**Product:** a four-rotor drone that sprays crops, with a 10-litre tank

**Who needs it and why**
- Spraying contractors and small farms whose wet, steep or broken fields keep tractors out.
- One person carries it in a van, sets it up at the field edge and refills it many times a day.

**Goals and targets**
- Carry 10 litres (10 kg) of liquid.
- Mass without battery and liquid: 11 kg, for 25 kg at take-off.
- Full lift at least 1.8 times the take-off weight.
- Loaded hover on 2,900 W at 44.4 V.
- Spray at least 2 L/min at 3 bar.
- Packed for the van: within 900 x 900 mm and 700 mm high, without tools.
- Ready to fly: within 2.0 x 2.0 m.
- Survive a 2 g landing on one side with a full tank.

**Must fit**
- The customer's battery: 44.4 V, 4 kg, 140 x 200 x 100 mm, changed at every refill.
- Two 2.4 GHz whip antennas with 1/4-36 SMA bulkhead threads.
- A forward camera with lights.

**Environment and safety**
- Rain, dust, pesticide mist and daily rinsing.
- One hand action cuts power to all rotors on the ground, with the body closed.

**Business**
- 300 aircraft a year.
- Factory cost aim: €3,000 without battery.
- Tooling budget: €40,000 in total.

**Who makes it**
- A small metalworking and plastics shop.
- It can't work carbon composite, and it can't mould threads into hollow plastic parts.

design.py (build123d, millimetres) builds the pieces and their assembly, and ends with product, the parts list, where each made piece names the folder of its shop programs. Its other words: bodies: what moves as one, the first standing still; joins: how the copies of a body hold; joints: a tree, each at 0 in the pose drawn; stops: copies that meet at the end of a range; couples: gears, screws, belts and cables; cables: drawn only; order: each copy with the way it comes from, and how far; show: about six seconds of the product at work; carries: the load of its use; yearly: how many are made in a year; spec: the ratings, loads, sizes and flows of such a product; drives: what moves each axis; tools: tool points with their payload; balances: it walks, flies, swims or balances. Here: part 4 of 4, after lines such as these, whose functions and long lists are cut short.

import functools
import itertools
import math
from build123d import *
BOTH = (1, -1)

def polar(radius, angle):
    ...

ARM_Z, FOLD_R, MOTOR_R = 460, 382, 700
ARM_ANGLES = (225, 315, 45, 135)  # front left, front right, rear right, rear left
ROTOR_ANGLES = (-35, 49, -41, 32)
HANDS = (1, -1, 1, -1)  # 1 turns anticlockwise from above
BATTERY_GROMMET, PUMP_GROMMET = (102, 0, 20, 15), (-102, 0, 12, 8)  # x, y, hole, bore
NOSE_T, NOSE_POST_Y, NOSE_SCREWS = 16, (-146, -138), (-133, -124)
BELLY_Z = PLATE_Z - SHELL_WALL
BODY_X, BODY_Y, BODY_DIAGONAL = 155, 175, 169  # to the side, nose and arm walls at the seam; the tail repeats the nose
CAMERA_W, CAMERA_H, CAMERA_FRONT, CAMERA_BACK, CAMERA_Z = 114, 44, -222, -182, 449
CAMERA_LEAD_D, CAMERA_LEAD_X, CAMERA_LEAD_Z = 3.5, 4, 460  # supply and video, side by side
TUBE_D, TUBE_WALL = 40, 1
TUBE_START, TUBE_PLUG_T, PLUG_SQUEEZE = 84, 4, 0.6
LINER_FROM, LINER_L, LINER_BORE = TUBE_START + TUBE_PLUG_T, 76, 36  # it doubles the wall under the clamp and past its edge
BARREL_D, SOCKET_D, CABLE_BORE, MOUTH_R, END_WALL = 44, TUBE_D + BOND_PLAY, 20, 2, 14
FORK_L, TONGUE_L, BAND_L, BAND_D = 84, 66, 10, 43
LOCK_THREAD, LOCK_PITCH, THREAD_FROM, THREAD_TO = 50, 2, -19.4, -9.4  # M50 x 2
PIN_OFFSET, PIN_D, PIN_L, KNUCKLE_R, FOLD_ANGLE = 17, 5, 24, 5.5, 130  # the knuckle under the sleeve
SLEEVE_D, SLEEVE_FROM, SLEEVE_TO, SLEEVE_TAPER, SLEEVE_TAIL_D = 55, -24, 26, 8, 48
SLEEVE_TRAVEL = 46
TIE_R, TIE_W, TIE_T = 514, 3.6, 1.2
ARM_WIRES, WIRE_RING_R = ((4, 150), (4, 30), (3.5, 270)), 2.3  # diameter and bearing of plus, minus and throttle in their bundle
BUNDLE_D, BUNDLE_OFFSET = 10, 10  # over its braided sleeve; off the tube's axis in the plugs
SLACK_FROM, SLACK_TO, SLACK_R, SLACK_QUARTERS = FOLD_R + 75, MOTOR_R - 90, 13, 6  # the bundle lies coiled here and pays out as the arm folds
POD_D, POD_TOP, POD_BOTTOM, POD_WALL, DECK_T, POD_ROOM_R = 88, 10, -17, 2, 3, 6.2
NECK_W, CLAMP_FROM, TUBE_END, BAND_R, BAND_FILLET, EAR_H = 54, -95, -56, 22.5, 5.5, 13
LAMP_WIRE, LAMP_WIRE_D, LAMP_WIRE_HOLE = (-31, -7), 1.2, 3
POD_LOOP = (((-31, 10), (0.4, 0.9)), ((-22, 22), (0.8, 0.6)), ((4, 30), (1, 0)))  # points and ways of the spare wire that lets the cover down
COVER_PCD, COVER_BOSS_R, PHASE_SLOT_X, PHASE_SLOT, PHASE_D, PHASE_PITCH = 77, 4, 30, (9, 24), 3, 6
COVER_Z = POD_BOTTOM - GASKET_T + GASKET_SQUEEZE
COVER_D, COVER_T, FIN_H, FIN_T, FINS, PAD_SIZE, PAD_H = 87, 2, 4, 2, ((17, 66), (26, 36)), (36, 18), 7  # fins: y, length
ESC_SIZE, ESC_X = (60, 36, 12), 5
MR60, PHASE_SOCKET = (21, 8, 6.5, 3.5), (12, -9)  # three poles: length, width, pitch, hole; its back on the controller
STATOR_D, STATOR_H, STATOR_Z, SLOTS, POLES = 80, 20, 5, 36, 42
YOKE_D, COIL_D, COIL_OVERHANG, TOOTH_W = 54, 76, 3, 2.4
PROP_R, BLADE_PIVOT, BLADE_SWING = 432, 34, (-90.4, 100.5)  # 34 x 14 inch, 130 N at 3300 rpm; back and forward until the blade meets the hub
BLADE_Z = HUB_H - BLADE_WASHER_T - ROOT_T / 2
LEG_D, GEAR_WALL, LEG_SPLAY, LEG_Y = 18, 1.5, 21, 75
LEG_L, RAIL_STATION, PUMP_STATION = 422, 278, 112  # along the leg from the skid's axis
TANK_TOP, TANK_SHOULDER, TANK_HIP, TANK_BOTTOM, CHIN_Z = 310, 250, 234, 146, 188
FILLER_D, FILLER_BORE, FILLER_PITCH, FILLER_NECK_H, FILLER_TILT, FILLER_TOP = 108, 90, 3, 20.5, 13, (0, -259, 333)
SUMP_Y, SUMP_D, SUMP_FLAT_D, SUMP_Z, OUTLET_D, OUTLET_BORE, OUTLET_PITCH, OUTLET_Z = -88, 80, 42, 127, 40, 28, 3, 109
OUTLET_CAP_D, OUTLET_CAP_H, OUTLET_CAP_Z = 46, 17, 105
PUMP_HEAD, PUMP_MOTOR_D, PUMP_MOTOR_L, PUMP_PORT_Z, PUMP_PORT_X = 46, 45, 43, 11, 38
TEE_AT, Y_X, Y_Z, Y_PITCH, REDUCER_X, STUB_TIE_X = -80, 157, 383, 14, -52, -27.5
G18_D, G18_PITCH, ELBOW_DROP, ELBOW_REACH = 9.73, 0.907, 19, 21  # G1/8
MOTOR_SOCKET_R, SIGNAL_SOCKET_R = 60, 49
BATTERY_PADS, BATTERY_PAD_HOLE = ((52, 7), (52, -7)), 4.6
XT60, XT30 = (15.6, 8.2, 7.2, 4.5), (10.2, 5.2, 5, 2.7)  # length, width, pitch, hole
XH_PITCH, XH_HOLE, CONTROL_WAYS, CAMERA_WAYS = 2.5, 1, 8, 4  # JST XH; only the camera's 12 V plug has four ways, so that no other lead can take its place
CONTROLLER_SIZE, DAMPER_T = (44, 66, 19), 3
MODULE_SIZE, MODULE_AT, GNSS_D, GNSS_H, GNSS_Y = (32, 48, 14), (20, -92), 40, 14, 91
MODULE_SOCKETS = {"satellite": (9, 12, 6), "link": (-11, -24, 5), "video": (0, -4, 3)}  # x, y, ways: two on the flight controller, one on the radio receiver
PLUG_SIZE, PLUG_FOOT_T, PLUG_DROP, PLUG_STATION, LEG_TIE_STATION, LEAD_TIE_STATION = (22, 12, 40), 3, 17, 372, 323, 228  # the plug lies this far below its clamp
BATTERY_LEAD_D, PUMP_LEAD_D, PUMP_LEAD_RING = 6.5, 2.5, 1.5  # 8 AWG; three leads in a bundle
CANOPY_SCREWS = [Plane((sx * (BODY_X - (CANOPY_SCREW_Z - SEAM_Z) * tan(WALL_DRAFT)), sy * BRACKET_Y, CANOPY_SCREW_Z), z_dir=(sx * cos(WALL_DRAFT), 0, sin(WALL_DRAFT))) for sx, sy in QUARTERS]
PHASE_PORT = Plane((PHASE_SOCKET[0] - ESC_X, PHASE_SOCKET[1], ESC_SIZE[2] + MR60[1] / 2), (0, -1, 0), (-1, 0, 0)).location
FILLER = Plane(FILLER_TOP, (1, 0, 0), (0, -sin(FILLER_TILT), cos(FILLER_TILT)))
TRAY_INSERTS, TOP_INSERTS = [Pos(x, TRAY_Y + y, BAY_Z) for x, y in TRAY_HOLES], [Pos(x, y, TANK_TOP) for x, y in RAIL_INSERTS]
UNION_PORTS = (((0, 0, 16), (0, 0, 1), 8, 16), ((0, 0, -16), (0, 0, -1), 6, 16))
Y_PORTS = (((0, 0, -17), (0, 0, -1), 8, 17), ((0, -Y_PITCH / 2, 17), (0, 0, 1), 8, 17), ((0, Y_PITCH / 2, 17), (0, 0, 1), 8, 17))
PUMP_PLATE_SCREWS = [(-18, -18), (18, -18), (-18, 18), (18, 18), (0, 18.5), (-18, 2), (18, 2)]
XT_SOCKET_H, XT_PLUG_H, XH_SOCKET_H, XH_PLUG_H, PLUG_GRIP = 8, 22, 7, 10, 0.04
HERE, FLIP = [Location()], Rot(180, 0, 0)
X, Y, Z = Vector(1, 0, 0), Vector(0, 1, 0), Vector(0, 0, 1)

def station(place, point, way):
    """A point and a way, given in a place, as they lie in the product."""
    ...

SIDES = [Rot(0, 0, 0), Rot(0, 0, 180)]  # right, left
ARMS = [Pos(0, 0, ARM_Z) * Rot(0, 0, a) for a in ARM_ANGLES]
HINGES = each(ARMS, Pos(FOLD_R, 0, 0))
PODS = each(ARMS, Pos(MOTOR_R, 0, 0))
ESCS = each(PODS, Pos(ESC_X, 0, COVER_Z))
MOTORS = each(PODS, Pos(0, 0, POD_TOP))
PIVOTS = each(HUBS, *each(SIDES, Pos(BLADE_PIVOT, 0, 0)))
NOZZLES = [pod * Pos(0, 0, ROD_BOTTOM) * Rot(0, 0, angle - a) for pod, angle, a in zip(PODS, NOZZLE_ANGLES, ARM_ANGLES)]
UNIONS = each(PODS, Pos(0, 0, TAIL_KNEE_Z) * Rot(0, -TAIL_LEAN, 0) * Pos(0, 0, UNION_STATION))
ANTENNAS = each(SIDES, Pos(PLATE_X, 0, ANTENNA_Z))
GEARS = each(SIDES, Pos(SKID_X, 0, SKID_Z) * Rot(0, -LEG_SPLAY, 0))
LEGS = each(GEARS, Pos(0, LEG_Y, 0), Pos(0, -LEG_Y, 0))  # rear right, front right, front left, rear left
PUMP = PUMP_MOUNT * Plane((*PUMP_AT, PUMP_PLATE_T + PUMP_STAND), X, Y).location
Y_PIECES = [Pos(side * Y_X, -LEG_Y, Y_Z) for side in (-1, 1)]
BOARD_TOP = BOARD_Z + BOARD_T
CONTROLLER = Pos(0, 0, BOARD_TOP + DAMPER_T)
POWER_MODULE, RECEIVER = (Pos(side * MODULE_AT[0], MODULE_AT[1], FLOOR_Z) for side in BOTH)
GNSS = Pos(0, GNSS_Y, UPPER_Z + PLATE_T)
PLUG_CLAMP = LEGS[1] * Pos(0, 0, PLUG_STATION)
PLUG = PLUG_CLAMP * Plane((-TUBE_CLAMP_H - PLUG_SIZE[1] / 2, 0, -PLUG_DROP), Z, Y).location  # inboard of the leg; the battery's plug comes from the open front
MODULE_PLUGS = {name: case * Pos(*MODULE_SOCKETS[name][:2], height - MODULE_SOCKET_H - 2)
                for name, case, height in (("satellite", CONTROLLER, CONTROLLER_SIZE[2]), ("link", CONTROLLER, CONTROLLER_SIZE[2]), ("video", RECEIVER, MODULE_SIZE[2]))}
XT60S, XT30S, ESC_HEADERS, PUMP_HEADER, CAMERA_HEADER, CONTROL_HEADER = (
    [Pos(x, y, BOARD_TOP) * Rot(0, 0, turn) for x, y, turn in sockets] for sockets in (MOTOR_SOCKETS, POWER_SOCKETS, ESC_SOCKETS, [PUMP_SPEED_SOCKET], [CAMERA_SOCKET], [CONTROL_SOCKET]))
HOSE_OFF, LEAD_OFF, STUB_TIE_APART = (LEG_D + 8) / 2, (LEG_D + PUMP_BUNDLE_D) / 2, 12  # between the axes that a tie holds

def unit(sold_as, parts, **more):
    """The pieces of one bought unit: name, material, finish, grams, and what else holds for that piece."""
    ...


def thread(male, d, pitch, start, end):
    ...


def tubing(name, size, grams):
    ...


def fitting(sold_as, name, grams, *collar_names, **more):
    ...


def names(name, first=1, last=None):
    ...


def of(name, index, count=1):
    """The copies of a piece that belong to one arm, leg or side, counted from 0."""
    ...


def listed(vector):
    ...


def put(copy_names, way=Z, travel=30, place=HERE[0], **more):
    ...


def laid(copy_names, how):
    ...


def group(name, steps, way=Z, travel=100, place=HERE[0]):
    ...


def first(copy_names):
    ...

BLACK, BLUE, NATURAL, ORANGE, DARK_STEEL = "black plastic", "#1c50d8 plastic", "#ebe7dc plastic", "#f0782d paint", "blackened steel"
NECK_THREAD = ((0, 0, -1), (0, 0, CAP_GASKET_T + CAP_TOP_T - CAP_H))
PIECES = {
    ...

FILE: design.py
    **unit("self-adhesive damping pad 38 x 60 x 3", [("Damping pad", "foam", "grey rubber", 2)]),
    **unit("power module 44.4 V to 5 V 3 A, fused", [("Power module", "cased circuit board", "dark grey plastic", 30)]),
    **unit("radio and video link 2.4 GHz with composite video input, 5 V 3 W", [("Radio receiver", "cased circuit board", "dark grey plastic", 25)]),
    **unit("satellite receiver with compass, 5 V 0.5 W", [("Satellite receiver", "cased circuit board", "dark grey plastic", 25)]),
    **unit("anti-spark battery plug with mounting foot, two 7 mm poles, 60 V, 150 A steady, 200 A for seconds", [("Battery plug", "PA6", BLACK, 25)]),
    **unit("board socket XT60, 60 A", [("Motor socket", "PA6", "yellow plastic", 4)]), **unit("cable plug XT60, 60 A", [("Motor plug", "PA6", "yellow plastic", 3.5)]),
    **unit("board socket XT30, 30 A", [("Power socket", "PA6", "yellow plastic", 1.2)]), **unit("cable plug XT30, 30 A", [("Power plug", "PA6", "yellow plastic", 1)]),
    **unit("board socket JST XH, 2 ways, 3 A", [("Signal socket", "PA6", "white plastic", 0.3)]), **unit("cable plug JST XH, 2 ways, 3 A", [("Signal plug", "PA6", "white plastic", 0.2)]),
    **unit("board socket JST XH, 4 ways, 3 A", [("Camera socket", "PA6", "white plastic", 0.5)]), **unit("cable plug JST XH, 4 ways, 3 A", [("Camera plug", "PA6", "white plastic", 0.4)]),
    **unit("board socket JST XH, 8 ways, 3 A", [("Control socket", "PA6", "white plastic", 0.9)]), **unit("cable plug JST XH, 8 ways, 3 A", [("Control plug", "PA6", "white plastic", 0.6)]),
    **unit("cable plug MR60, three poles, 60 A", [("Phase plug", "PA6", "yellow plastic", 5)]),
    **{key: value for name, (_, _, ways) in MODULE_SOCKETS.items() for key, value in unit(f"cable plug JST XH, {ways} ways, 3 A", [(f"{name.title()} plug", "PA6", "white plastic", 0.4)]).items()},
    **unit("diaphragm pump with brushless motor 44.4 V 60 W and speed control, 5 L/min, 3.5 bar, IP67",
           [("Pump", "PA6-GF30", BLACK, 290, {"threads": [thread(False, 2.5, 0.45, (x, -PUMP_HEAD / 2, z), (x, 6 - PUMP_HEAD / 2, z)) for x, z in PUMP_PLATE_SCREWS]}),
            ("Pump rotor", "steel", "steel", 85), ("Pump head plate", "PA6-GF30", "#e3c04a plastic", 10),
            ("Pump head screw", "stainless steel", DARK_STEEL, 0.35, {"threads": [thread(True, 2.5, 0.45, (0, 0, 0), (0, 0, -6))]})]),
    **unit("ear clip for 12 mm hose", [("Hose clip", "stainless steel", DARK_STEEL, 2)]),
    **unit("vented tank cap 108 x 3 with gasket", [("Filler cap", "PP", BLUE, 45, {"threads": [thread(False, FILLER_D, FILLER_PITCH, *NECK_THREAD)]}),
                                                  ("Cap vent", "PP", "white plastic", 4), ("Filler gasket", "rubber EPDM", "black rubber", 5)]),
    **unit("tank outlet cap 40 x 3 with G1/8 port, gasket and 50 mesh strainer",
           [("Outlet cap", "PP", "white plastic", 10, {"threads": [thread(False, OUTLET_D, OUTLET_PITCH, (0, 0, OUTLET_CAP_H), (0, 0, OUTLET_Z - OUTLET_CAP_Z + 1)), thread(False, G18_D, G18_PITCH, (0, 0, 0), (0, 0, 8))]}),
            ("Outlet gasket", "rubber EPDM", "black rubber", 1), ("Strainer", "PP", "white plastic", 2)]),
    **fitting("push-in elbow G1/8 for 8 mm hose", "Elbow", 10, "Elbow collar", threads=[thread(True, G18_D, G18_PITCH, (0, 0, 6), (0, 0, 0))]),
    **fitting("push-in straight 12 to 8 mm", "Reducer", 12, "Reducer collar 8", "Reducer collar 12"), **fitting("push-in tee 8, 12, 8 mm", "Tee", 16, "Tee collar 8", "Tee collar 12"),
    **fitting("push-in Y 8 mm", "Y piece", 11, "Y collar"), **fitting("push-in straight 8 to 6 mm", "Union", 6, "Union collar 8", "Union collar 6"),
    **tubing("Outlet stub", 8, 1.5), **tubing("Suction hose", 12, 10), **tubing("Pressure stub", 12, 3.5), **tubing("Left riser", 8, 9), **tubing("Right riser", 8, 30), **tubing("Nozzle hose", 6, 3),
    **unit("flat fan nozzle 110 deg, 0.6 L/min at 3 bar, with drip valve and clamp for a 14 mm rod",
           [("Nozzle body", "acetal (POM)", BLACK, 24, {"threads": [thread(True, 20, 1.5, (0, 0, -39), (0, 0, -50))]}),
            ("Nozzle cap", "acetal (POM)", "#12936c plastic", 7, {"threads": [thread(False, 20, 1.5, (0, 0, -38), (0, 0, -50))]}), ("Nozzle tip", "acetal (POM)", "#12936c plastic", 1)]),
}

ARM_NAMES = ("front left", "front right", "rear right", "rear left")
ARM_PIECES = {"Outer tube": 1, "Tube plug": 1, "Hinge tongue": 1, "Hinge shim": 2, "Motor mount": 1, "Phase seal": 1, "Mount dowel": 1, "Mount cap": 2, "Mount cap screw": 4, "Cover gasket": 1, "Pod cover": 1, "Cover screw": 4, "Speed controller": 1,
              "Phase plug": 1, "Navigation lamp": 1, "Motor base": 1, "Motor screw": 4, "Stator": 1, "Windings": 1, "Bearing outer ring": 2, "Preload washer": 1, "Rod socket": 1, "Rod socket screw": 2,
              "Drop rod": 1, "Nozzle hose": 1, "Nozzle body": 1, "Nozzle tip": 1, "Nozzle cap": 1, "Union": 1, "Union collar 8": 1, "Union collar 6": 1, "Arm tie": 1}
ROTOR_PIECES = {"Bearing inner ring": 2, "Motor bell": 1, "Magnet ring": 1, "Motor shaft": 1, "Shaft spacer": 1, "Bearing spacer": 1, "Retainer washer": 1, "Retainer screw": 1, "Propeller hub": 1, "Hub cap": 1,
                "Hub screw": 4, "Blade bush": 2, "Friction washer": 4, "Wave spring": 2, "Blade screw washer": 2, "Blade screw": 2}
SLEEVE_TURN, SLEEVE_END = 360 * SLEEVE_TRAVEL / LOCK_PITCH, TIE_R - FOLD_R - TIE_W / 2 - SLEEVE_TO
BODIES, JOINS, JOINTS, STOPS, COUPLES, DRIVES, PARKED = {"frame": ["Lower plate-1"]}, [], [], [], [], [], {}


def blades_of(i):
    return of("Anticlockwise blade" if HANDS[i] > 0 else "Clockwise blade", i // 2, 2)


def joint(name, kind, on, place, point=(0, 0, 0), way=Z, **more):
    at, axis = station(place, point, way)
    return {"name": name, "type": kind, "on": on, "moves": name, "at": listed(at), "axis": listed(axis), **more}


for i, where in enumerate(ARM_NAMES):
    n, arm, sleeve, rotor = i + 1, f"{where} arm", f"{where} sleeve", f"{where} rotor"
    fork_pin, tongue_pin = of("Shear pin", i, 2)
    BODIES[arm] = [copy for name, count in ARM_PIECES.items() for copy in of(name, i, count)] + [tongue_pin]
    BODIES[sleeve] = of("Lock sleeve", i)
    BODIES[rotor] = [copy for name, count in ROTOR_PIECES.items() for copy in of(name, i, count)]
    across = (ARM_ANGLES[i] + 90 - ROTOR_ANGLES[i] + 180) % 360 - 180
    PARKED[arm] = {f"{sleeve}.turn": SLEEVE_TURN, rotor: across, f"{where} blade 1": 90, f"{where} blade 2": -90}
    # the sleeve locks the arm open; with the sleeve off, the spring pin's friction holds it
    JOINTS += [joint(arm, "hinge", "frame", HINGES[i], (0, PIN_OFFSET, 0), range=[0, FOLD_ANGLE], after=PARKED[arm], holds_by=[f"Hinge pin-{n}", f"Hinge tongue-{n}"]),
               joint(sleeve, "turn-slide", arm, HINGES[i], way=X, range={"slide": [0, SLEEVE_END], "turn": [0, 360 * SLEEVE_END / LOCK_PITCH]}, holds_by=[f"Sleeve O-ring-{n}", f"Lock sleeve-{n}"]),
               joint(rotor, "hinge", arm, MOTORS[i])]
    STOPS += [{"joint": arm, "at": at, "between": [f"Hinge tongue-{n}", f"Hinge fork-{n}"]} for at in (0, FOLD_ANGLE)]
    STOPS += [{"joint": f"{sleeve}.slide", "at": at, "between": [f"Lock sleeve-{n}", f"{other}-{n}"]} for at, other in ((0, "Hinge tongue"), (SLEEVE_END, "Arm tie"))]
    COUPLES.append({"follows": f"{sleeve}.slide", "drive": f"{sleeve}.turn", "ratio": LOCK_PITCH / 360, "between": [f"Lock sleeve-{n}", f"Hinge fork-{n}"]})
    DRIVES.append({"joint": rotor, "by": [f"Stator-{n}", f"Magnet ring-{n}"], "rated": 2.5, "peak": 5, "speed": 24000})
    for k, copy in enumerate(blades_of(i)):
        name, swing = f"{where} blade {k + 1}", sorted(HANDS[i] * at for at in BLADE_SWING)
        BODIES[name] = [copy]
        JOINTS.append(joint(name, "hinge", rotor, PIVOTS[2 * i + k], (0, 0, BLADE_Z), range=swing, holds_by=[of("Friction washer", 2 * i + k, 2)[1], copy]))
        STOPS += [{"joint": name, "at": at, "between": [copy, f"Propeller hub-{n}"]} for at in swing]
    # "press" on a hose is the collet of a push-in port, and on a plug the spring of its contacts
    JOINS += [[f"{a}-{n}", f"{b}-{n}", how] for a, b, how in (
        ("Inner tube", "Hinge fork", "glue"), ("Outer tube", "Hinge tongue", "glue"), ("Hinge pin", "Hinge fork", "press"), ("Arm seal", "Inner tube", "press"), ("Mount dowel", "Motor mount", "press"),
        ("Speed controller", "Pod cover", "glue"), ("Navigation lamp", "Pod cover", "glue"), ("Stator", "Motor base", "glue"), ("Magnet ring", "Motor bell", "glue"), ("Motor shaft", "Motor bell", "press"),
        ("Drop rod", "Rod socket", "glue"), ("Nozzle body", "Drop rod", "clamp"), ("Nozzle hose", "Nozzle body", "press"), ("Nozzle hose", "Union", "press"), ("Arm tie", "Outer tube", "tie"),
        ("Tube plug", "Outer tube", "press"), ("Phase seal", "Motor mount", "press"), ("Motor socket", "Motor plug", "press"), ("Phase plug", "Speed controller", "press"),
        ("Root liner", "Inner tube", "glue"), ("Arm fairing", "Arm seal", "press"), ("Shaft spacer", "Motor shaft", "press"), ("Saddle dowel", "Clamp saddle", "press"))]
    JOINS += [[fork_pin, f"Hinge fork-{n}", "press"], [tongue_pin, f"Hinge tongue-{n}", "press"], [f"Tube plug-{n + 4}", f"Inner tube-{n}", "press"]]
    JOINS += [[copy, f"Hinge tongue-{n}", "glue"] for copy in of("Hinge shim", i, 2)]  # centred on a loose pin while the glue sets
    JOINS += [[of("Bearing outer ring", i, 2)[0], f"Motor base-{n}", "press"]] + [[copy, f"Motor shaft-{n}", "press"] for copy in of("Bearing inner ring", i, 2)]
    JOINS += [[f"Leg-{n}", f"{other}-{n}", how] for other, how in (("Skid sleeve", "weld"), ("Rail collar", "glue"))]  # TIG; epoxy on bare metal
    JOINS += [[f"{a}-{n}", f"{b}-{i // 2 + 1}", how] for a, b, how in (("Rail collar", "Tank rail", "weld"), ("Skid sleeve", "Skid", "glue"), ("Skid foam", "Skid", "press"))]

BODIES.update({"pump shaft": ["Pump rotor-1"], "filler cap": ["Filler cap-1", "Cap vent-1", "Filler gasket-1"]})
JOINTS += [joint("pump shaft", "hinge", "frame", PUMP), joint("filler cap", "screw", "frame", FILLER.location, pitch=FILLER_PITCH, range=[0, 8 * 360], comes_out=True, holds_by=["Filler gasket-1", "Filler neck-1"])]
DRIVES.append({"joint": "pump shaft", "by": ["Pump-1", "Pump rotor-1"], "rated": 0.15, "peak": 0.3, "speed": 18000})
SOCKETS = names("Motor socket", 1, 4) + names("Power socket", 1, 2) + names("Signal socket", 1, 5) + names("Camera socket") + names("Control socket")
JOINS += [[copy, "Distribution board-1", "solder"] for copy in SOCKETS] + [[copy, copy.replace("socket", "plug"), "press"] for copy in SOCKETS[4:]]  # plugs pull out by hand
JOINS += [[copy, "Tank-1", "press"] for copy in names("Tab insert", 1, 4) + names("Tray insert", 1, 4) + names("Top insert", 1, len(TOP_INSERTS))]  # knurled, and melted in with a hot tip
JOINS += [[f"{a}-{k}", b, how] for k in (1, 2) for a, b, how in (("Side strip", "Lower shell-1", "glue"), ("End strip", "Lower shell-1", "glue"), ("Antenna seal", f"Antenna-{k}", "press"),
                                                                 ("Battery pad", "Battery tray-1", "glue"), ("Battery strap", "Battery tray-1", "tie"))]
# "glue" under the modules is self-adhesive foam tape; "press" on a hose is a push-in collet, or on the pump a barb under an ear clip
JOINS += [[a + "-1", b + "-1", how] for a, b, how in (
    ("Filler neck", "Tank", "weld"), ("Outlet neck", "Tank", "weld"), ("Battery lead grommet", "Lower plate", "snap"), ("Pump lead grommet", "Lower plate", "snap"),
    ("Damping pad", "Distribution board", "glue"), ("Flight controller", "Damping pad", "glue"), ("Power module", "Lower plate", "glue"), ("Radio receiver", "Lower plate", "glue"),
    ("Satellite receiver", "Upper plate", "glue"), ("Outlet stub", "Elbow", "press"), ("Outlet stub", "Reducer", "press"), ("Suction hose", "Reducer", "press"), ("Suction hose", "Pump", "press"),
    ("Pressure stub", "Pump", "press"), ("Pressure stub", "Tee", "press"), ("Left riser", "Tee", "press"), ("Right riser", "Tee", "press"), ("Left riser", "Y piece", "press"),
    ("Hose clip", "Suction hose", "crimp"), ("Stub tie", "Outlet stub", "tie"), ("Stub tie", "Right riser", "tie"), ("Leg tie", "Left riser", "tie"), ("Nose seal", "Nose bracket", "press"),
    ("Satellite plug", "Flight controller", "press"), ("Link plug", "Flight controller", "press"), ("Video plug", "Radio receiver", "press"))]
JOINS += [["Right riser-1", "Y piece-2", "press"], ["Hose clip-2", "Pressure stub-1", "crimp"], ["Leg tie-1", "Leg-3", "tie"], ["Leg tie-2", "Leg-2", "tie"], ["Leg tie-2", "Right riser-1", "tie"],
          ["Pump lead tie-1", "Leg-3", "tie"]]
JOINS += [["Pump relief tie-1", "Pump lead grommet-1", "rests"]]  # like the battery's, it is drawn tight round its leads


# ---------------------------------------------------------------- order of assembly
def gear_steps(i):
    gear, (collar_a, collar_b), (foam_a, foam_b) = GEARS[i], of("Rail collar", i, 2), of("Skid foam", i, 2)
    legs = [step for k, way in ((2 * i, Y), (2 * i + 1, -Y)) for step in group(f"leg {k + 1}", [first(of("Skid sleeve", k)), put(of("Leg", k), Z, 20, gear)], way, 260, gear)]
    rail = [first([collar_a]), put(of("Tank rail", i), -Y, 20, gear), put([collar_b], -Y, 20, gear)]
    frame = [first(of("Skid", i)), *legs, *group(f"rail {i + 1}", rail, Z, 170, gear), put([foam_a], Y, 200, gear), put([foam_b], -Y, 200, gear),
             put(of("Leg socket", i, 2), Z, 40, gear), put(of("Leg bolt", i, 4), Y, 35, gear), put(of("Leg nut", i, 4), -Y, 10, gear)]
    return [*group(f"gear {i + 1}", frame, X, 60, gear), put(of("Tube clamp", i, 2), X, 20, gear), put(of("Rail clamp screw", i, 4), X, 25, gear)]


def pod_steps(i):
    def these(name, count=1):
        return of(name, i, count)

    lower, upper = zip(these("Bearing outer ring", 2), these("Bearing inner ring", 2))
    bell = [first(these("Motor bell")), put(these("Magnet ring"), -Z), put(these("Motor shaft"), Z, 40), put(these("Shaft spacer"), -Z, 35)]
    motor = [first(these("Motor base")), put(list(lower), -Z, 12), put(these("Bearing spacer"), Z, 25), put(these("Preload washer"), Z, 10), put(list(upper), Z, 10), put(these("Stator") + these("Windings")),
             *group(f"bell {i + 1}", bell, Z, 40), put(these("Retainer washer"), -Z, 10), put(these("Retainer screw"), -Z, 20)]
    # the motor's lead hangs out of the pod and is plugged in before the cover is raised
    cover = [first(these("Pod cover")), put(these("Speed controller"), Z, 10), put(these("Navigation lamp"), -Z, 15), put(these("Cover gasket"), Z, 25), put(these("Phase plug"), -X, 10, PODS[i])]
    return [first(these("Motor mount")), put(these("Mount dowel"), -Z, 10), put(these("Phase seal"), Z, 10), *group(f"motor {i + 1}", motor, Z, 20), put(these("Motor screw", 4), -Z), *group(f"cover {i + 1}", cover, -Z, 25),
            put(these("Cover screw", 4), -Z, 12), put(these("Rod socket"), -Z, 10), put(these("Rod socket screw", 2), -Z, 50), put(these("Drop rod"), -Z, 40)]


def arm_steps(i):
    def these(name, count=1):
        return of(name, i, count)

    arm, (fork_pin, tongue_pin), (upper_shim, lower_shim) = ARMS[i], these("Shear pin", 2), these("Hinge shim", 2)
    outer = [first(these("Outer tube")), put(these("Hinge tongue"), -X, 60, arm), put([tongue_pin], -Y, 10, arm), put([upper_shim], Z, 10), put([lower_shim], -Z, 10),
             put(these("Tube plug"), X, 10, arm)]
    steps = [first(these("Inner tube")), put(these("Root liner"), -X, 90, arm), put(these("Arm seal"), -X, 100, arm), put(these("Arm fairing"), X, 210, arm), put(these("Hinge fork"), X, 80, arm),
             put([fork_pin], -Y, 10, arm), put(these("Sleeve O-ring"), X, 30, arm), *group(f"outer arm {i + 1}", outer, X, 20, arm), put(these("Hinge pin"), Z, 40), put(these("Lock sleeve"), X, 300, arm),
             *group(f"pod {i + 1}", pod_steps(i), -Z, 80), put(these("Mount cap", 2)), put(these("Mount cap screw", 4)), put(of("Tube plug", i + 4), -X, 10, arm), laid(these("Arm relief tie"), "tied")]
    return group(f"arm {i + 1}", steps, Z, 80)


def nozzle_steps(i):
    return [put(of("Nozzle body", i) + of("Nozzle tip", i) + of("Nozzle cap", i), -Z), laid(of("Nozzle hose", i), "threaded"),
            put(of("Union", i) + of("Union collar 8", i) + of("Union collar 6", i), Z, 20, UNIONS[i])]


def propeller_steps(i):
    washers = of("Friction washer", i, 4)
    steps = [first(of("Propeller hub", i)), put(of("Blade bush", i, 2)), put(of("Wave spring", i, 2)), put(washers[::2]), put(blades_of(i)), put(washers[1::2]), put(of("Hub cap", i)),
             put(of("Blade screw washer", i, 2)), put(of("Blade screw", i, 2))]
    return [*group(f"propeller {i + 1}", steps, Z, 20), put(of("Hub screw", i, 4), Z, 40)]


DECK_STEPS = [first(["Lower plate-1"]), put(names("Clamp saddle", 1, 4)), put(names("Saddle screw", 1, 16), -Z), put(names("Saddle dowel", 1, 4)), put(["Battery lead grommet-1", "Pump lead grommet-1"]),
              put(["Lower shell-1"], -Z), put(names("Side strip", 1, 2) + names("End strip", 1, 2), Z, 15), put(names("Standoff", 1, 4)),
              put(names("Shell bracket", 1, 4) + names("Antenna bracket", 1, 2) + ["Nose bracket-1"], Z, 40),
              put(names("Bracket screw", 1, 10) + names("Antenna bracket screw", 1, 4) + names("Standoff screw", 1, 4), -Z)]
ORDER = [
    first(["Tank-1"]), put(["Filler neck-1"], Z, 10, FILLER.location), put(["Outlet neck-1"], -Z, 10), put(names("Top insert", 1, len(TOP_INSERTS))), put(names("Tab insert", 1, 4), -Z),
    put(names("Tray insert", 1, 4)), *group("tray", [first(["Battery tray-1"]), put(names("Battery pad", 1, 2)), laid(names("Battery strap", 1, 2), "threaded")], Z, 60),
    put(names("Tray washer", 1, 4)), put(names("Tray screw", 1, 4)),
    put(of("Tank tab", 0, 2), X, 40), put(of("Tank tab", 1, 2), -X, 40), put(names("Tank screw", 1, 4), -Z, 20),
    put(["Outlet cap-1", "Outlet gasket-1", "Strainer-1"], -Z, 40), put(["Elbow-1", "Elbow collar-1"], -Z, 10),
    *gear_steps(0), *gear_steps(1), *group("deck", DECK_STEPS, Z, 30), put(names("Leg socket screw", 1, 12), Z, 20),
    *group("board", [first(["Distribution board-1"]), put(SOCKETS, Z, 10), put(["Damping pad-1"]), put(["Flight controller-1"])], Z, 40), put(names("Board screw", 1, 4)),
    put(["Power module-1", "Radio receiver-1"]), put(["Link plug-1", "Video plug-1"], Z, 60),
    *[step for i in range(2) for step in (*group(f"antenna {i + 1}", [first(of("Antenna", i)), put(of("Antenna seal", i), -X, 30, SIDES[i])], X, 30, SIDES[i]), put(of("Antenna nut", i), -X, 10, SIDES[i]))],
    put(["Nose seal-1"], -Y, 40), put(["Camera-1", "Camera lens-1", *names("Headlamp", 1, 2)], -Y), put(["Camera bolt-1"], X, 40), put(["Camera nut-1"], -X, 10),
    *[step for i in range(4) for step in arm_steps(i)], put([copy.replace("socket", "plug") for copy in SOCKETS]),
    put(names("Clamp cap", 1, 4)), put(["Upper plate-1"]), put(names("Clamp screw", 1, 16), Z, 50), put(["Satellite receiver-1"]), put(["Satellite plug-1"], Z, 50),
    put(["Tube clamp-9"], X, 10, PLUG_CLAMP), put(["Tube clamp-10"], -X, 15, PLUG_CLAMP), put(names("Plug clamp screw", 1, 2), X, 35, PLUG_CLAMP), put(["Battery plug-1"], -X, 15, PLUG_CLAMP),
    put(names("Plug clamp nut", 1, 2), -X, 10, PLUG_CLAMP),
    put(names("Tube clamp", 5, 6), -Y, 20), put(names("Tube clamp", 7, 8), Y, 20), put(["Pump bracket-1"], -Y, 20), put(names("Pump clamp screw", 1, 4), -Y, 40), put(names("Pump clamp nut", 1, 4), Y, 15),
    put(["Pump-1", "Pump rotor-1", "Pump head plate-1", *names("Pump head screw", 1, len(PUMP_PLATE_SCREWS))], -Y), put(names("Pump screw", 1, 4), -Y, 50),
    put(["Outlet stub-1"], -X, 20), put(["Reducer-1", "Reducer collar 8-1", "Reducer collar 12-1"], -X, 20), laid(["Suction hose-1"], "threaded"), put(["Pressure stub-1"], -X, 20, PUMP),
    {"put": ["Hose clip-1"], "along": "Suction hose-1"}, put(["Hose clip-2"], -X, 50, PUMP), put(["Tee-1", *names("Tee collar 8", 1, 2), "Tee collar 12-1"], -X, 20, PUMP), laid(["Left riser-1", "Right riser-1"], "threaded"),
    *[put(of("Y piece", i) + of("Y collar", i, 3), Z, 18) for i in range(2)], *[step for i in range(4) for step in nozzle_steps(i)],
    laid(names("Arm tie", 1, 4) + names("Leg tie", 1, 2) + ["Stub tie-1", "Pump lead tie-1", "Battery relief tie-1", "Pump relief tie-1"], "tied"),
    put(BODIES["filler cap"], Z, 30, FILLER.location), *[step for i in range(4) for step in propeller_steps(i)], put(["Canopy-1"], Z, 120),
    *[put([f"Canopy screw-{k + 1}"], Z, 12, plane.location) for k, plane in enumerate(CANOPY_SCREWS)],
]


# ---------------------------------------------------------------- cables and arm hoses
# The four arm hoses bend with the folds, so they stand among the cables. The arms' wires are drawn in as each arm is built
def cable(d, finish, *route):
    """Each stop of a route: its body, a place, and a point and the way there in that place."""
    return {"d": d, "finish": finish, "through": [[body, *map(listed, station(place, point, way))] for body, place, point, way in route]}


RED_WIRE, BLACK_WIRE, SIGNAL_WIRE, CLEAR_HOSE, BRAID = "red rubber", "black rubber", "grey rubber", "#dcdcd8 plastic", "dark grey plastic"
FRAME = ("frame", HERE[0])
ESC_END, ESC_SIDE, ESC_TOP = ESC_X - ESC_SIZE[0] / 2, ESC_SIZE[1] / 2, COVER_Z + ESC_SIZE[2]


def cores(ways):
    """Each core of a lead: its place in the plug and its colour. The first two are 5 V and ground."""
    return [((k - (ways - 1) / 2) * XH_PITCH, (RED_WIRE, BLACK_WIRE, SIGNAL_WIRE)[min(k, 2)]) for k in range(ways)]


def arm_cables(i):
    arm, inner, outer = f"{ARM_NAMES[i]} arm", ("frame", ARMS[i]), (f"{ARM_NAMES[i]} arm", ARMS[i])
    pod, plugs, phase_plug = (arm, PODS[i]), BOARD_TOP - ARM_Z, (arm, ESCS[i] * PHASE_PORT)

    def through_arm(y=0, z=0):
        """From plug to plug, at a place in the bundle."""
        rise = (SLACK_TO - SLACK_FROM) / SLACK_QUARTERS
        coil = [(*outer, Vector(SLACK_FROM + k * rise, *polar(SLACK_R, 90 * (k + 1))) + (0, y, z), (rise * 2 / math.pi, *polar(SLACK_R, 90 * (k + 2)))) for k in range(SLACK_QUARTERS)]
        return [*[(*inner, (x, y, z + BUNDLE_OFFSET), X) for x in (TUBE_START + 1, LINER_FROM)], *[(*inner, (FOLD_R - x, y, z), X) for x in (FORK_L, END_WALL)], (*outer, (FOLD_R + END_WALL, y, z), X), *coil,
                *[(*pod, (TUBE_END + x, y, z - BUNDLE_OFFSET), X) for x in (-TUBE_PLUG_T, PLUG_SQUEEZE)], (*pod, (-POD_D / 2 - 1, y, z - BUNDLE_OFFSET + 0.5), X)]

    def to_controller(k):
        """The wires lie one above the other on their way round the controller."""
        (d, bearing), z, (x, y) = ARM_WIRES[k], ESC_TOP - 1.5 - 3.8 * k, POD_LOOP[-1][0]
        return [*through_arm(*polar(WIRE_RING_R, bearing)), *[(*pod, (*point, z), (*way, 0)) for point, way in POD_LOOP], (*pod, (x + y - ESC_SIDE, ESC_SIDE, z), -Y)]

    def phase(k):
        """From the winding, round the socket and back into its plug."""
        y, lane, z, back = k * PHASE_PITCH, 19 + 3.5 * k, ESC_TOP + MR60[1] / 2, PHASE_SOCKET[0] - XT_PLUG_H
        pole = PHASE_SOCKET[1] - k * MR60[2]
        return cable(PHASE_D, BLACK_WIRE, *[(*pod, (PHASE_SLOT_X, y, top), -Z) for top in (POD_TOP + STATOR_Z - COIL_OVERHANG, POD_TOP - DECK_T)], (*pod, (PHASE_SLOT_X - 6, y + 8, z - 1), (-0.6, 0.8, 0)),
                     *[(*pod, (x, lane, z), -X) for x in (4, back)], (*pod, (back - (lane - pole) / 2, (lane + pole) / 2, z), -Y), (*phase_plug, (k * MR60[2], 0, XT_PLUG_H), -Z))

    power = [cable(ARM_WIRES[k][0], finish, (*inner, (MOTOR_SOCKET_R, y, plugs + XT_PLUG_H), Z), (*inner, (MOTOR_SOCKET_R + 12, 0.7 * y, plugs + XT_PLUG_H + 11), X), *to_controller(k))
             for k, (y, finish) in enumerate(((-XT60[2] / 2, RED_WIRE), (XT60[2] / 2, BLACK_WIRE)))]
    signal = cable(ARM_WIRES[2][0], SIGNAL_WIRE, (*inner, (SIGNAL_SOCKET_R, 0, plugs + XH_PLUG_H), Z), (*inner, (MOTOR_SOCKET_R + 5, 0, BUNDLE_OFFSET - WIRE_RING_R), X), *to_controller(2))
    braid = cable(BUNDLE_D, BRAID, (*inner, (TUBE_START - 5, 0, BUNDLE_OFFSET), X), *through_arm())
    x, y = LAMP_WIRE
    lamp = [cable(LAMP_WIRE_D, finish, (*pod, (ESC_END, core, COVER_Z + ESC_END - x), -X), *[(*pod, (x, core, z), -Z) for z in (COVER_Z, COVER_Z - COVER_T)])
            for core, finish in ((y - LAMP_WIRE_D / 2, RED_WIRE), (y + LAMP_WIRE_D / 2, BLACK_WIRE))]
    fork, port = Y_PIECES[i in (1, 2)], Y_PORTS[1 if i < 2 else 2]
    outboard = -HANDS[i]
    under_body = [("frame", fork, (0, 31, 41), Y), ("frame", fork, (0, 110, 38), Y)] * (i > 1)
    hose_run = cable(8, CLEAR_HOSE, ("frame", fork, port[0], Z), *under_body, (*inner, (265, outboard * 28, -12), X), (*inner, (FOLD_R - 30, outboard * 28, -18), X), (*outer, (FOLD_R + 50, outboard * 18, -28), (1, -outboard * 0.2, 0)),
                     (*outer, (TIE_R, 0, -TUBE_D / 2 - 4), X), (arm, UNIONS[i], UNION_PORTS[0][0], -Z))
    return [*power, signal, braid, *map(phase, (-1, 0, 1)), *lamp, hose_run]


def battery_lead(side, finish):
    x, y = BATTERY_PADS[side < 0]
    down = BATTERY_GROMMET[0], side * BATTERY_LEAD_D / 2
    return cable(BATTERY_LEAD_D, finish, (*FRAME, (x, y, BOARD_TOP), Z), (*FRAME, ((x + down[0]) / 2, side * 5, BOARD_TOP + 25), X), (*FRAME, (*down, BOARD_TOP), -Z),
                 (*FRAME, (*down, BELLY_Z), -Z), ("frame", PLUG, (side * 5.5, 0, PLUG_SIZE[2] / 2), -Z))

def pump_lead(finish, start, beside, bearing):
    x, y = polar(PUMP_LEAD_RING, bearing)
    return cable(PUMP_LEAD_D, finish, start, (*FRAME, (PUMP_GROMMET[0] + 24, 3 * y, BOARD_TOP + 36), -X), (*FRAME, (PUMP_GROMMET[0] + x, y, BOARD_TOP), -Z), (*FRAME, (PUMP_GROMMET[0] + x, y, BELLY_Z), -Z),
                 ("frame", LEGS[2], (beside, -45, LEG_L - 35), (0.3, 1, -0.6)), ("frame", LEGS[2], (LEG_D / 2 + 3, -13 + beside, RAIL_STATION), -Z),
                 ("frame", LEGS[2], (x, y - LEAD_OFF, LEAD_TIE_STATION), -Z), ("frame", LEGS[2], (-LEG_D / 2 - 6 + beside, -6, PUMP_STATION + 92), (-0.3, 0.8, -0.8)),
                 ("frame", PUMP, (beside, 8, PUMP_HEAD / 2 + 26), -Z))


def jumper(d, finish, start, end):
    """From one top face to another; each end is a place and a point."""
    return cable(d, finish, ("frame", *start, Z), ("frame", *end, -Z))


def camera_lead(side, *start):
    """Past the nose bracket and through the nose seal."""
    return cable(CAMERA_LEAD_D, BLACK_WIRE, *start, (*FRAME, (side * (NOSE_T / 2 + 5), sum(NOSE_POST_Y) / 2, CAMERA_LEAD_Z), -Y),
                 *[(*FRAME, (side * CAMERA_LEAD_X, y, CAMERA_LEAD_Z), -Y) for y in (7 - BODY_Y, CAMERA_BACK)])


# Supply rails
#   44.4 V, 65 A in loaded hover, 200 A peak: battery plug, two 8 AWG leads, distribution board. Pulling the plug cuts every drive.
#     The battery is out of its bay and carries its own cell protection. The speed controllers limit the rotors' current; a fuse there would stop a rotor in flight.
#   12 V, 1 A: 2 A fuse and step-down converter on the board, for the camera and its two lamps.
#   5 V, 3 A: 2 A fuse on the board, XT30 socket and power module, for flight controller, radio receiver and satellite receiver.
# Loads
#   Each rotor, 50 A peak: XT60 socket, two 12 AWG wires in a braided sleeve through the arm, 80 A speed controller, MR60 plug, three phase wires. No brake, no encoder.
#   Each speed controller's throttle: flight controller, eight-way lead, board, two-core lead in the same sleeve. It stops when the signal ends.
#   Each navigation lamp, 0.2 A: two wires from its speed controller, through the pod cover.
#   Pump, 1.4 A: 5 A fuse on the board, XT30 socket, two 18 AWG wires along the leg; its speed by a two-core lead.
#   Camera: two-core lead from the board's four-way socket, 12 V on pin 1 and ground on pin 4. Its video, shield and lamp switch: three-core lead to the radio receiver's video plug.
#   Satellite receiver: six cores to the flight controller: 5 V, ground, a serial pair for the position and an I2C pair for the compass.
#   Radio receiver: five cores to the flight controller: 5 V, ground, stick commands and a serial pair for telemetry.
#   Antennas: a coaxial lead each from the radio receiver. Battery voltage: divider on the board, eight-way lead.
CABLES = [
    *[one for i in range(4) for one in arm_cables(i)], battery_lead(1, RED_WIRE), battery_lead(-1, BLACK_WIRE),
    *[pump_lead(finish, ("frame", XT30S[0], (side * XT30[2] / 2, 0, XT_PLUG_H), Z), side * 2.6, 270 + side * 60) for side, finish in ((1, BLACK_WIRE), (-1, BLACK_WIRE))],
    pump_lead(BLACK_WIRE, ("frame", PUMP_HEADER[0], (0, 0, XH_PLUG_H), Z), 0, 90),
    *[jumper(2.5, finish, (XT30S[1], (side * XT30[2] / 2, 0, XT_PLUG_H)), (POWER_MODULE, (side * 3, 10, MODULE_SIZE[2]))) for side, finish in ((-1, RED_WIRE), (1, BLACK_WIRE))],
    *[cable(1.5, finish, ("frame", POWER_MODULE, (8 + x, 0, MODULE_SIZE[2]), Z), (*FRAME, (18 + x, -58, 478), Y), ("frame", CONTROLLER, (14 + x, -26, CONTROLLER_SIZE[2]), -Z)) for x, finish in cores(3)],
    *[cable(1.2, finish, ("frame", RECEIVER, (x, 14, MODULE_SIZE[2]), Z), (*FRAME, (x - 15, -50, 478), Y), ("frame", MODULE_PLUGS["link"], (x, 0, XH_PLUG_H), -Z)) for x, finish in cores(MODULE_SOCKETS["link"][2])],
    *[cable(1.2, SIGNAL_WIRE, ("frame", CONTROL_HEADER[0], (x, 0, XH_PLUG_H), Z), (*FRAME, (0.7 * x, 37, 477), -Y), ("frame", CONTROLLER, (x / 2, 25, CONTROLLER_SIZE[2]), -Z)) for x, _ in cores(CONTROL_WAYS)],
    *[cable(1.2, finish, ("frame", GNSS, (x / 2, -GNSS_D / 2, 5), -Y), ("frame", MODULE_PLUGS["satellite"], (x, 0, XH_PLUG_H), -Z)) for x, finish in cores(MODULE_SOCKETS["satellite"][2])],
    camera_lead(1, ("frame", CAMERA_HEADER[0], (0, 0, XH_PLUG_H), Z), (*FRAME, (8, -66, 476), -Y)),
    camera_lead(-1, ("frame", MODULE_PLUGS["video"], (0, 0, XH_PLUG_H), Z), (*FRAME, (3 - MODULE_AT[0], MODULE_AT[1] - 20, CAMERA_LEAD_Z), -Y)),
    *[cable(2, BLACK_WIRE, ("frame", RECEIVER, (side * 11, -14, MODULE_SIZE[2]), Z), (*FRAME, (side * 30 - 10, -60, 480), (side, 0.8, 0)), (*FRAME, (side * 90, -20, 477), (side, 0.5, -0.3)),
            ("frame", antenna, (-10, 0, 0), X)) for side, antenna in zip(BOTH, ANTENNAS)],
]

RUN_UP = {f"{where} rotor": hand * 1440 + PARKED[f"{where} arm"][f"{where} rotor"] for where, hand in zip(ARM_NAMES, HANDS)}
UNLOCK = {name: value for parked in PARKED.values() for name, value in parked.items() if name not in RUN_UP}


def flow(bar, bore, start, end):
    return {"of": "water", "bar": bar, "bore": bore, "in": listed(station(*start, Z)[0]), "out": listed(station(*end, Z)[0])}


FLOWS = [flow(0.04, 4, (HERE[0], (0, SUMP_Y, TANK_BOTTOM)), (PUMP, (PUMP_PORT_X - 5, 0, PUMP_PORT_Z))),
         *[flow(3, 4, (PUMP, (5 - PUMP_PORT_X, 0, PUMP_PORT_Z)), (fork, (0, Y_PITCH / 2, 12))) for fork in Y_PIECES],
         *[flow(3, 1, (union, (0, 0, 12)), (nozzle, (0, 0, -61))) for union, nozzle in zip(UNIONS, NOZZLES)]]

product = {
    "name": "Four-rotor crop sprayer, 10 litres",
    "yearly": 300,
    "pieces": PIECES,
    "bodies": BODIES,
    "joins": JOINS,
    "joints": JOINTS,
    "stops": STOPS,
    "couples": COUPLES,
    "drives": DRIVES,
    "tools": [{"on": "Tank-1", "at": [0, 0, TANK_HIP], "payload_kg": 10}],
    "balances": True,
    "cables": CABLES,
    "order": ORDER,
    "show": [{"move": {**RUN_UP, "pump shaft": 2880}, "seconds": 3.5, "steady": True}, {"move": UNLOCK, "seconds": 1.5}, {"move": {arm: FOLD_ANGLE for arm in PARKED}, "seconds": 1.5}],
    "carries": [{"on": ["Tank-1"], "newtons": 140}],  # liquid and battery
    "spec": {"grams": 11000,
             "volts": 44.4, "watts": 2900, "flows": FLOWS,
             "loads": [{"in": "Tank-1", "bar": 0.04},  # vented: the head of the liquid at twice its weight
                       {"on": "Motor mount-1", "newtons": 130, "way": [0, 0, 1]}]},  # a rotor's full thrust
}
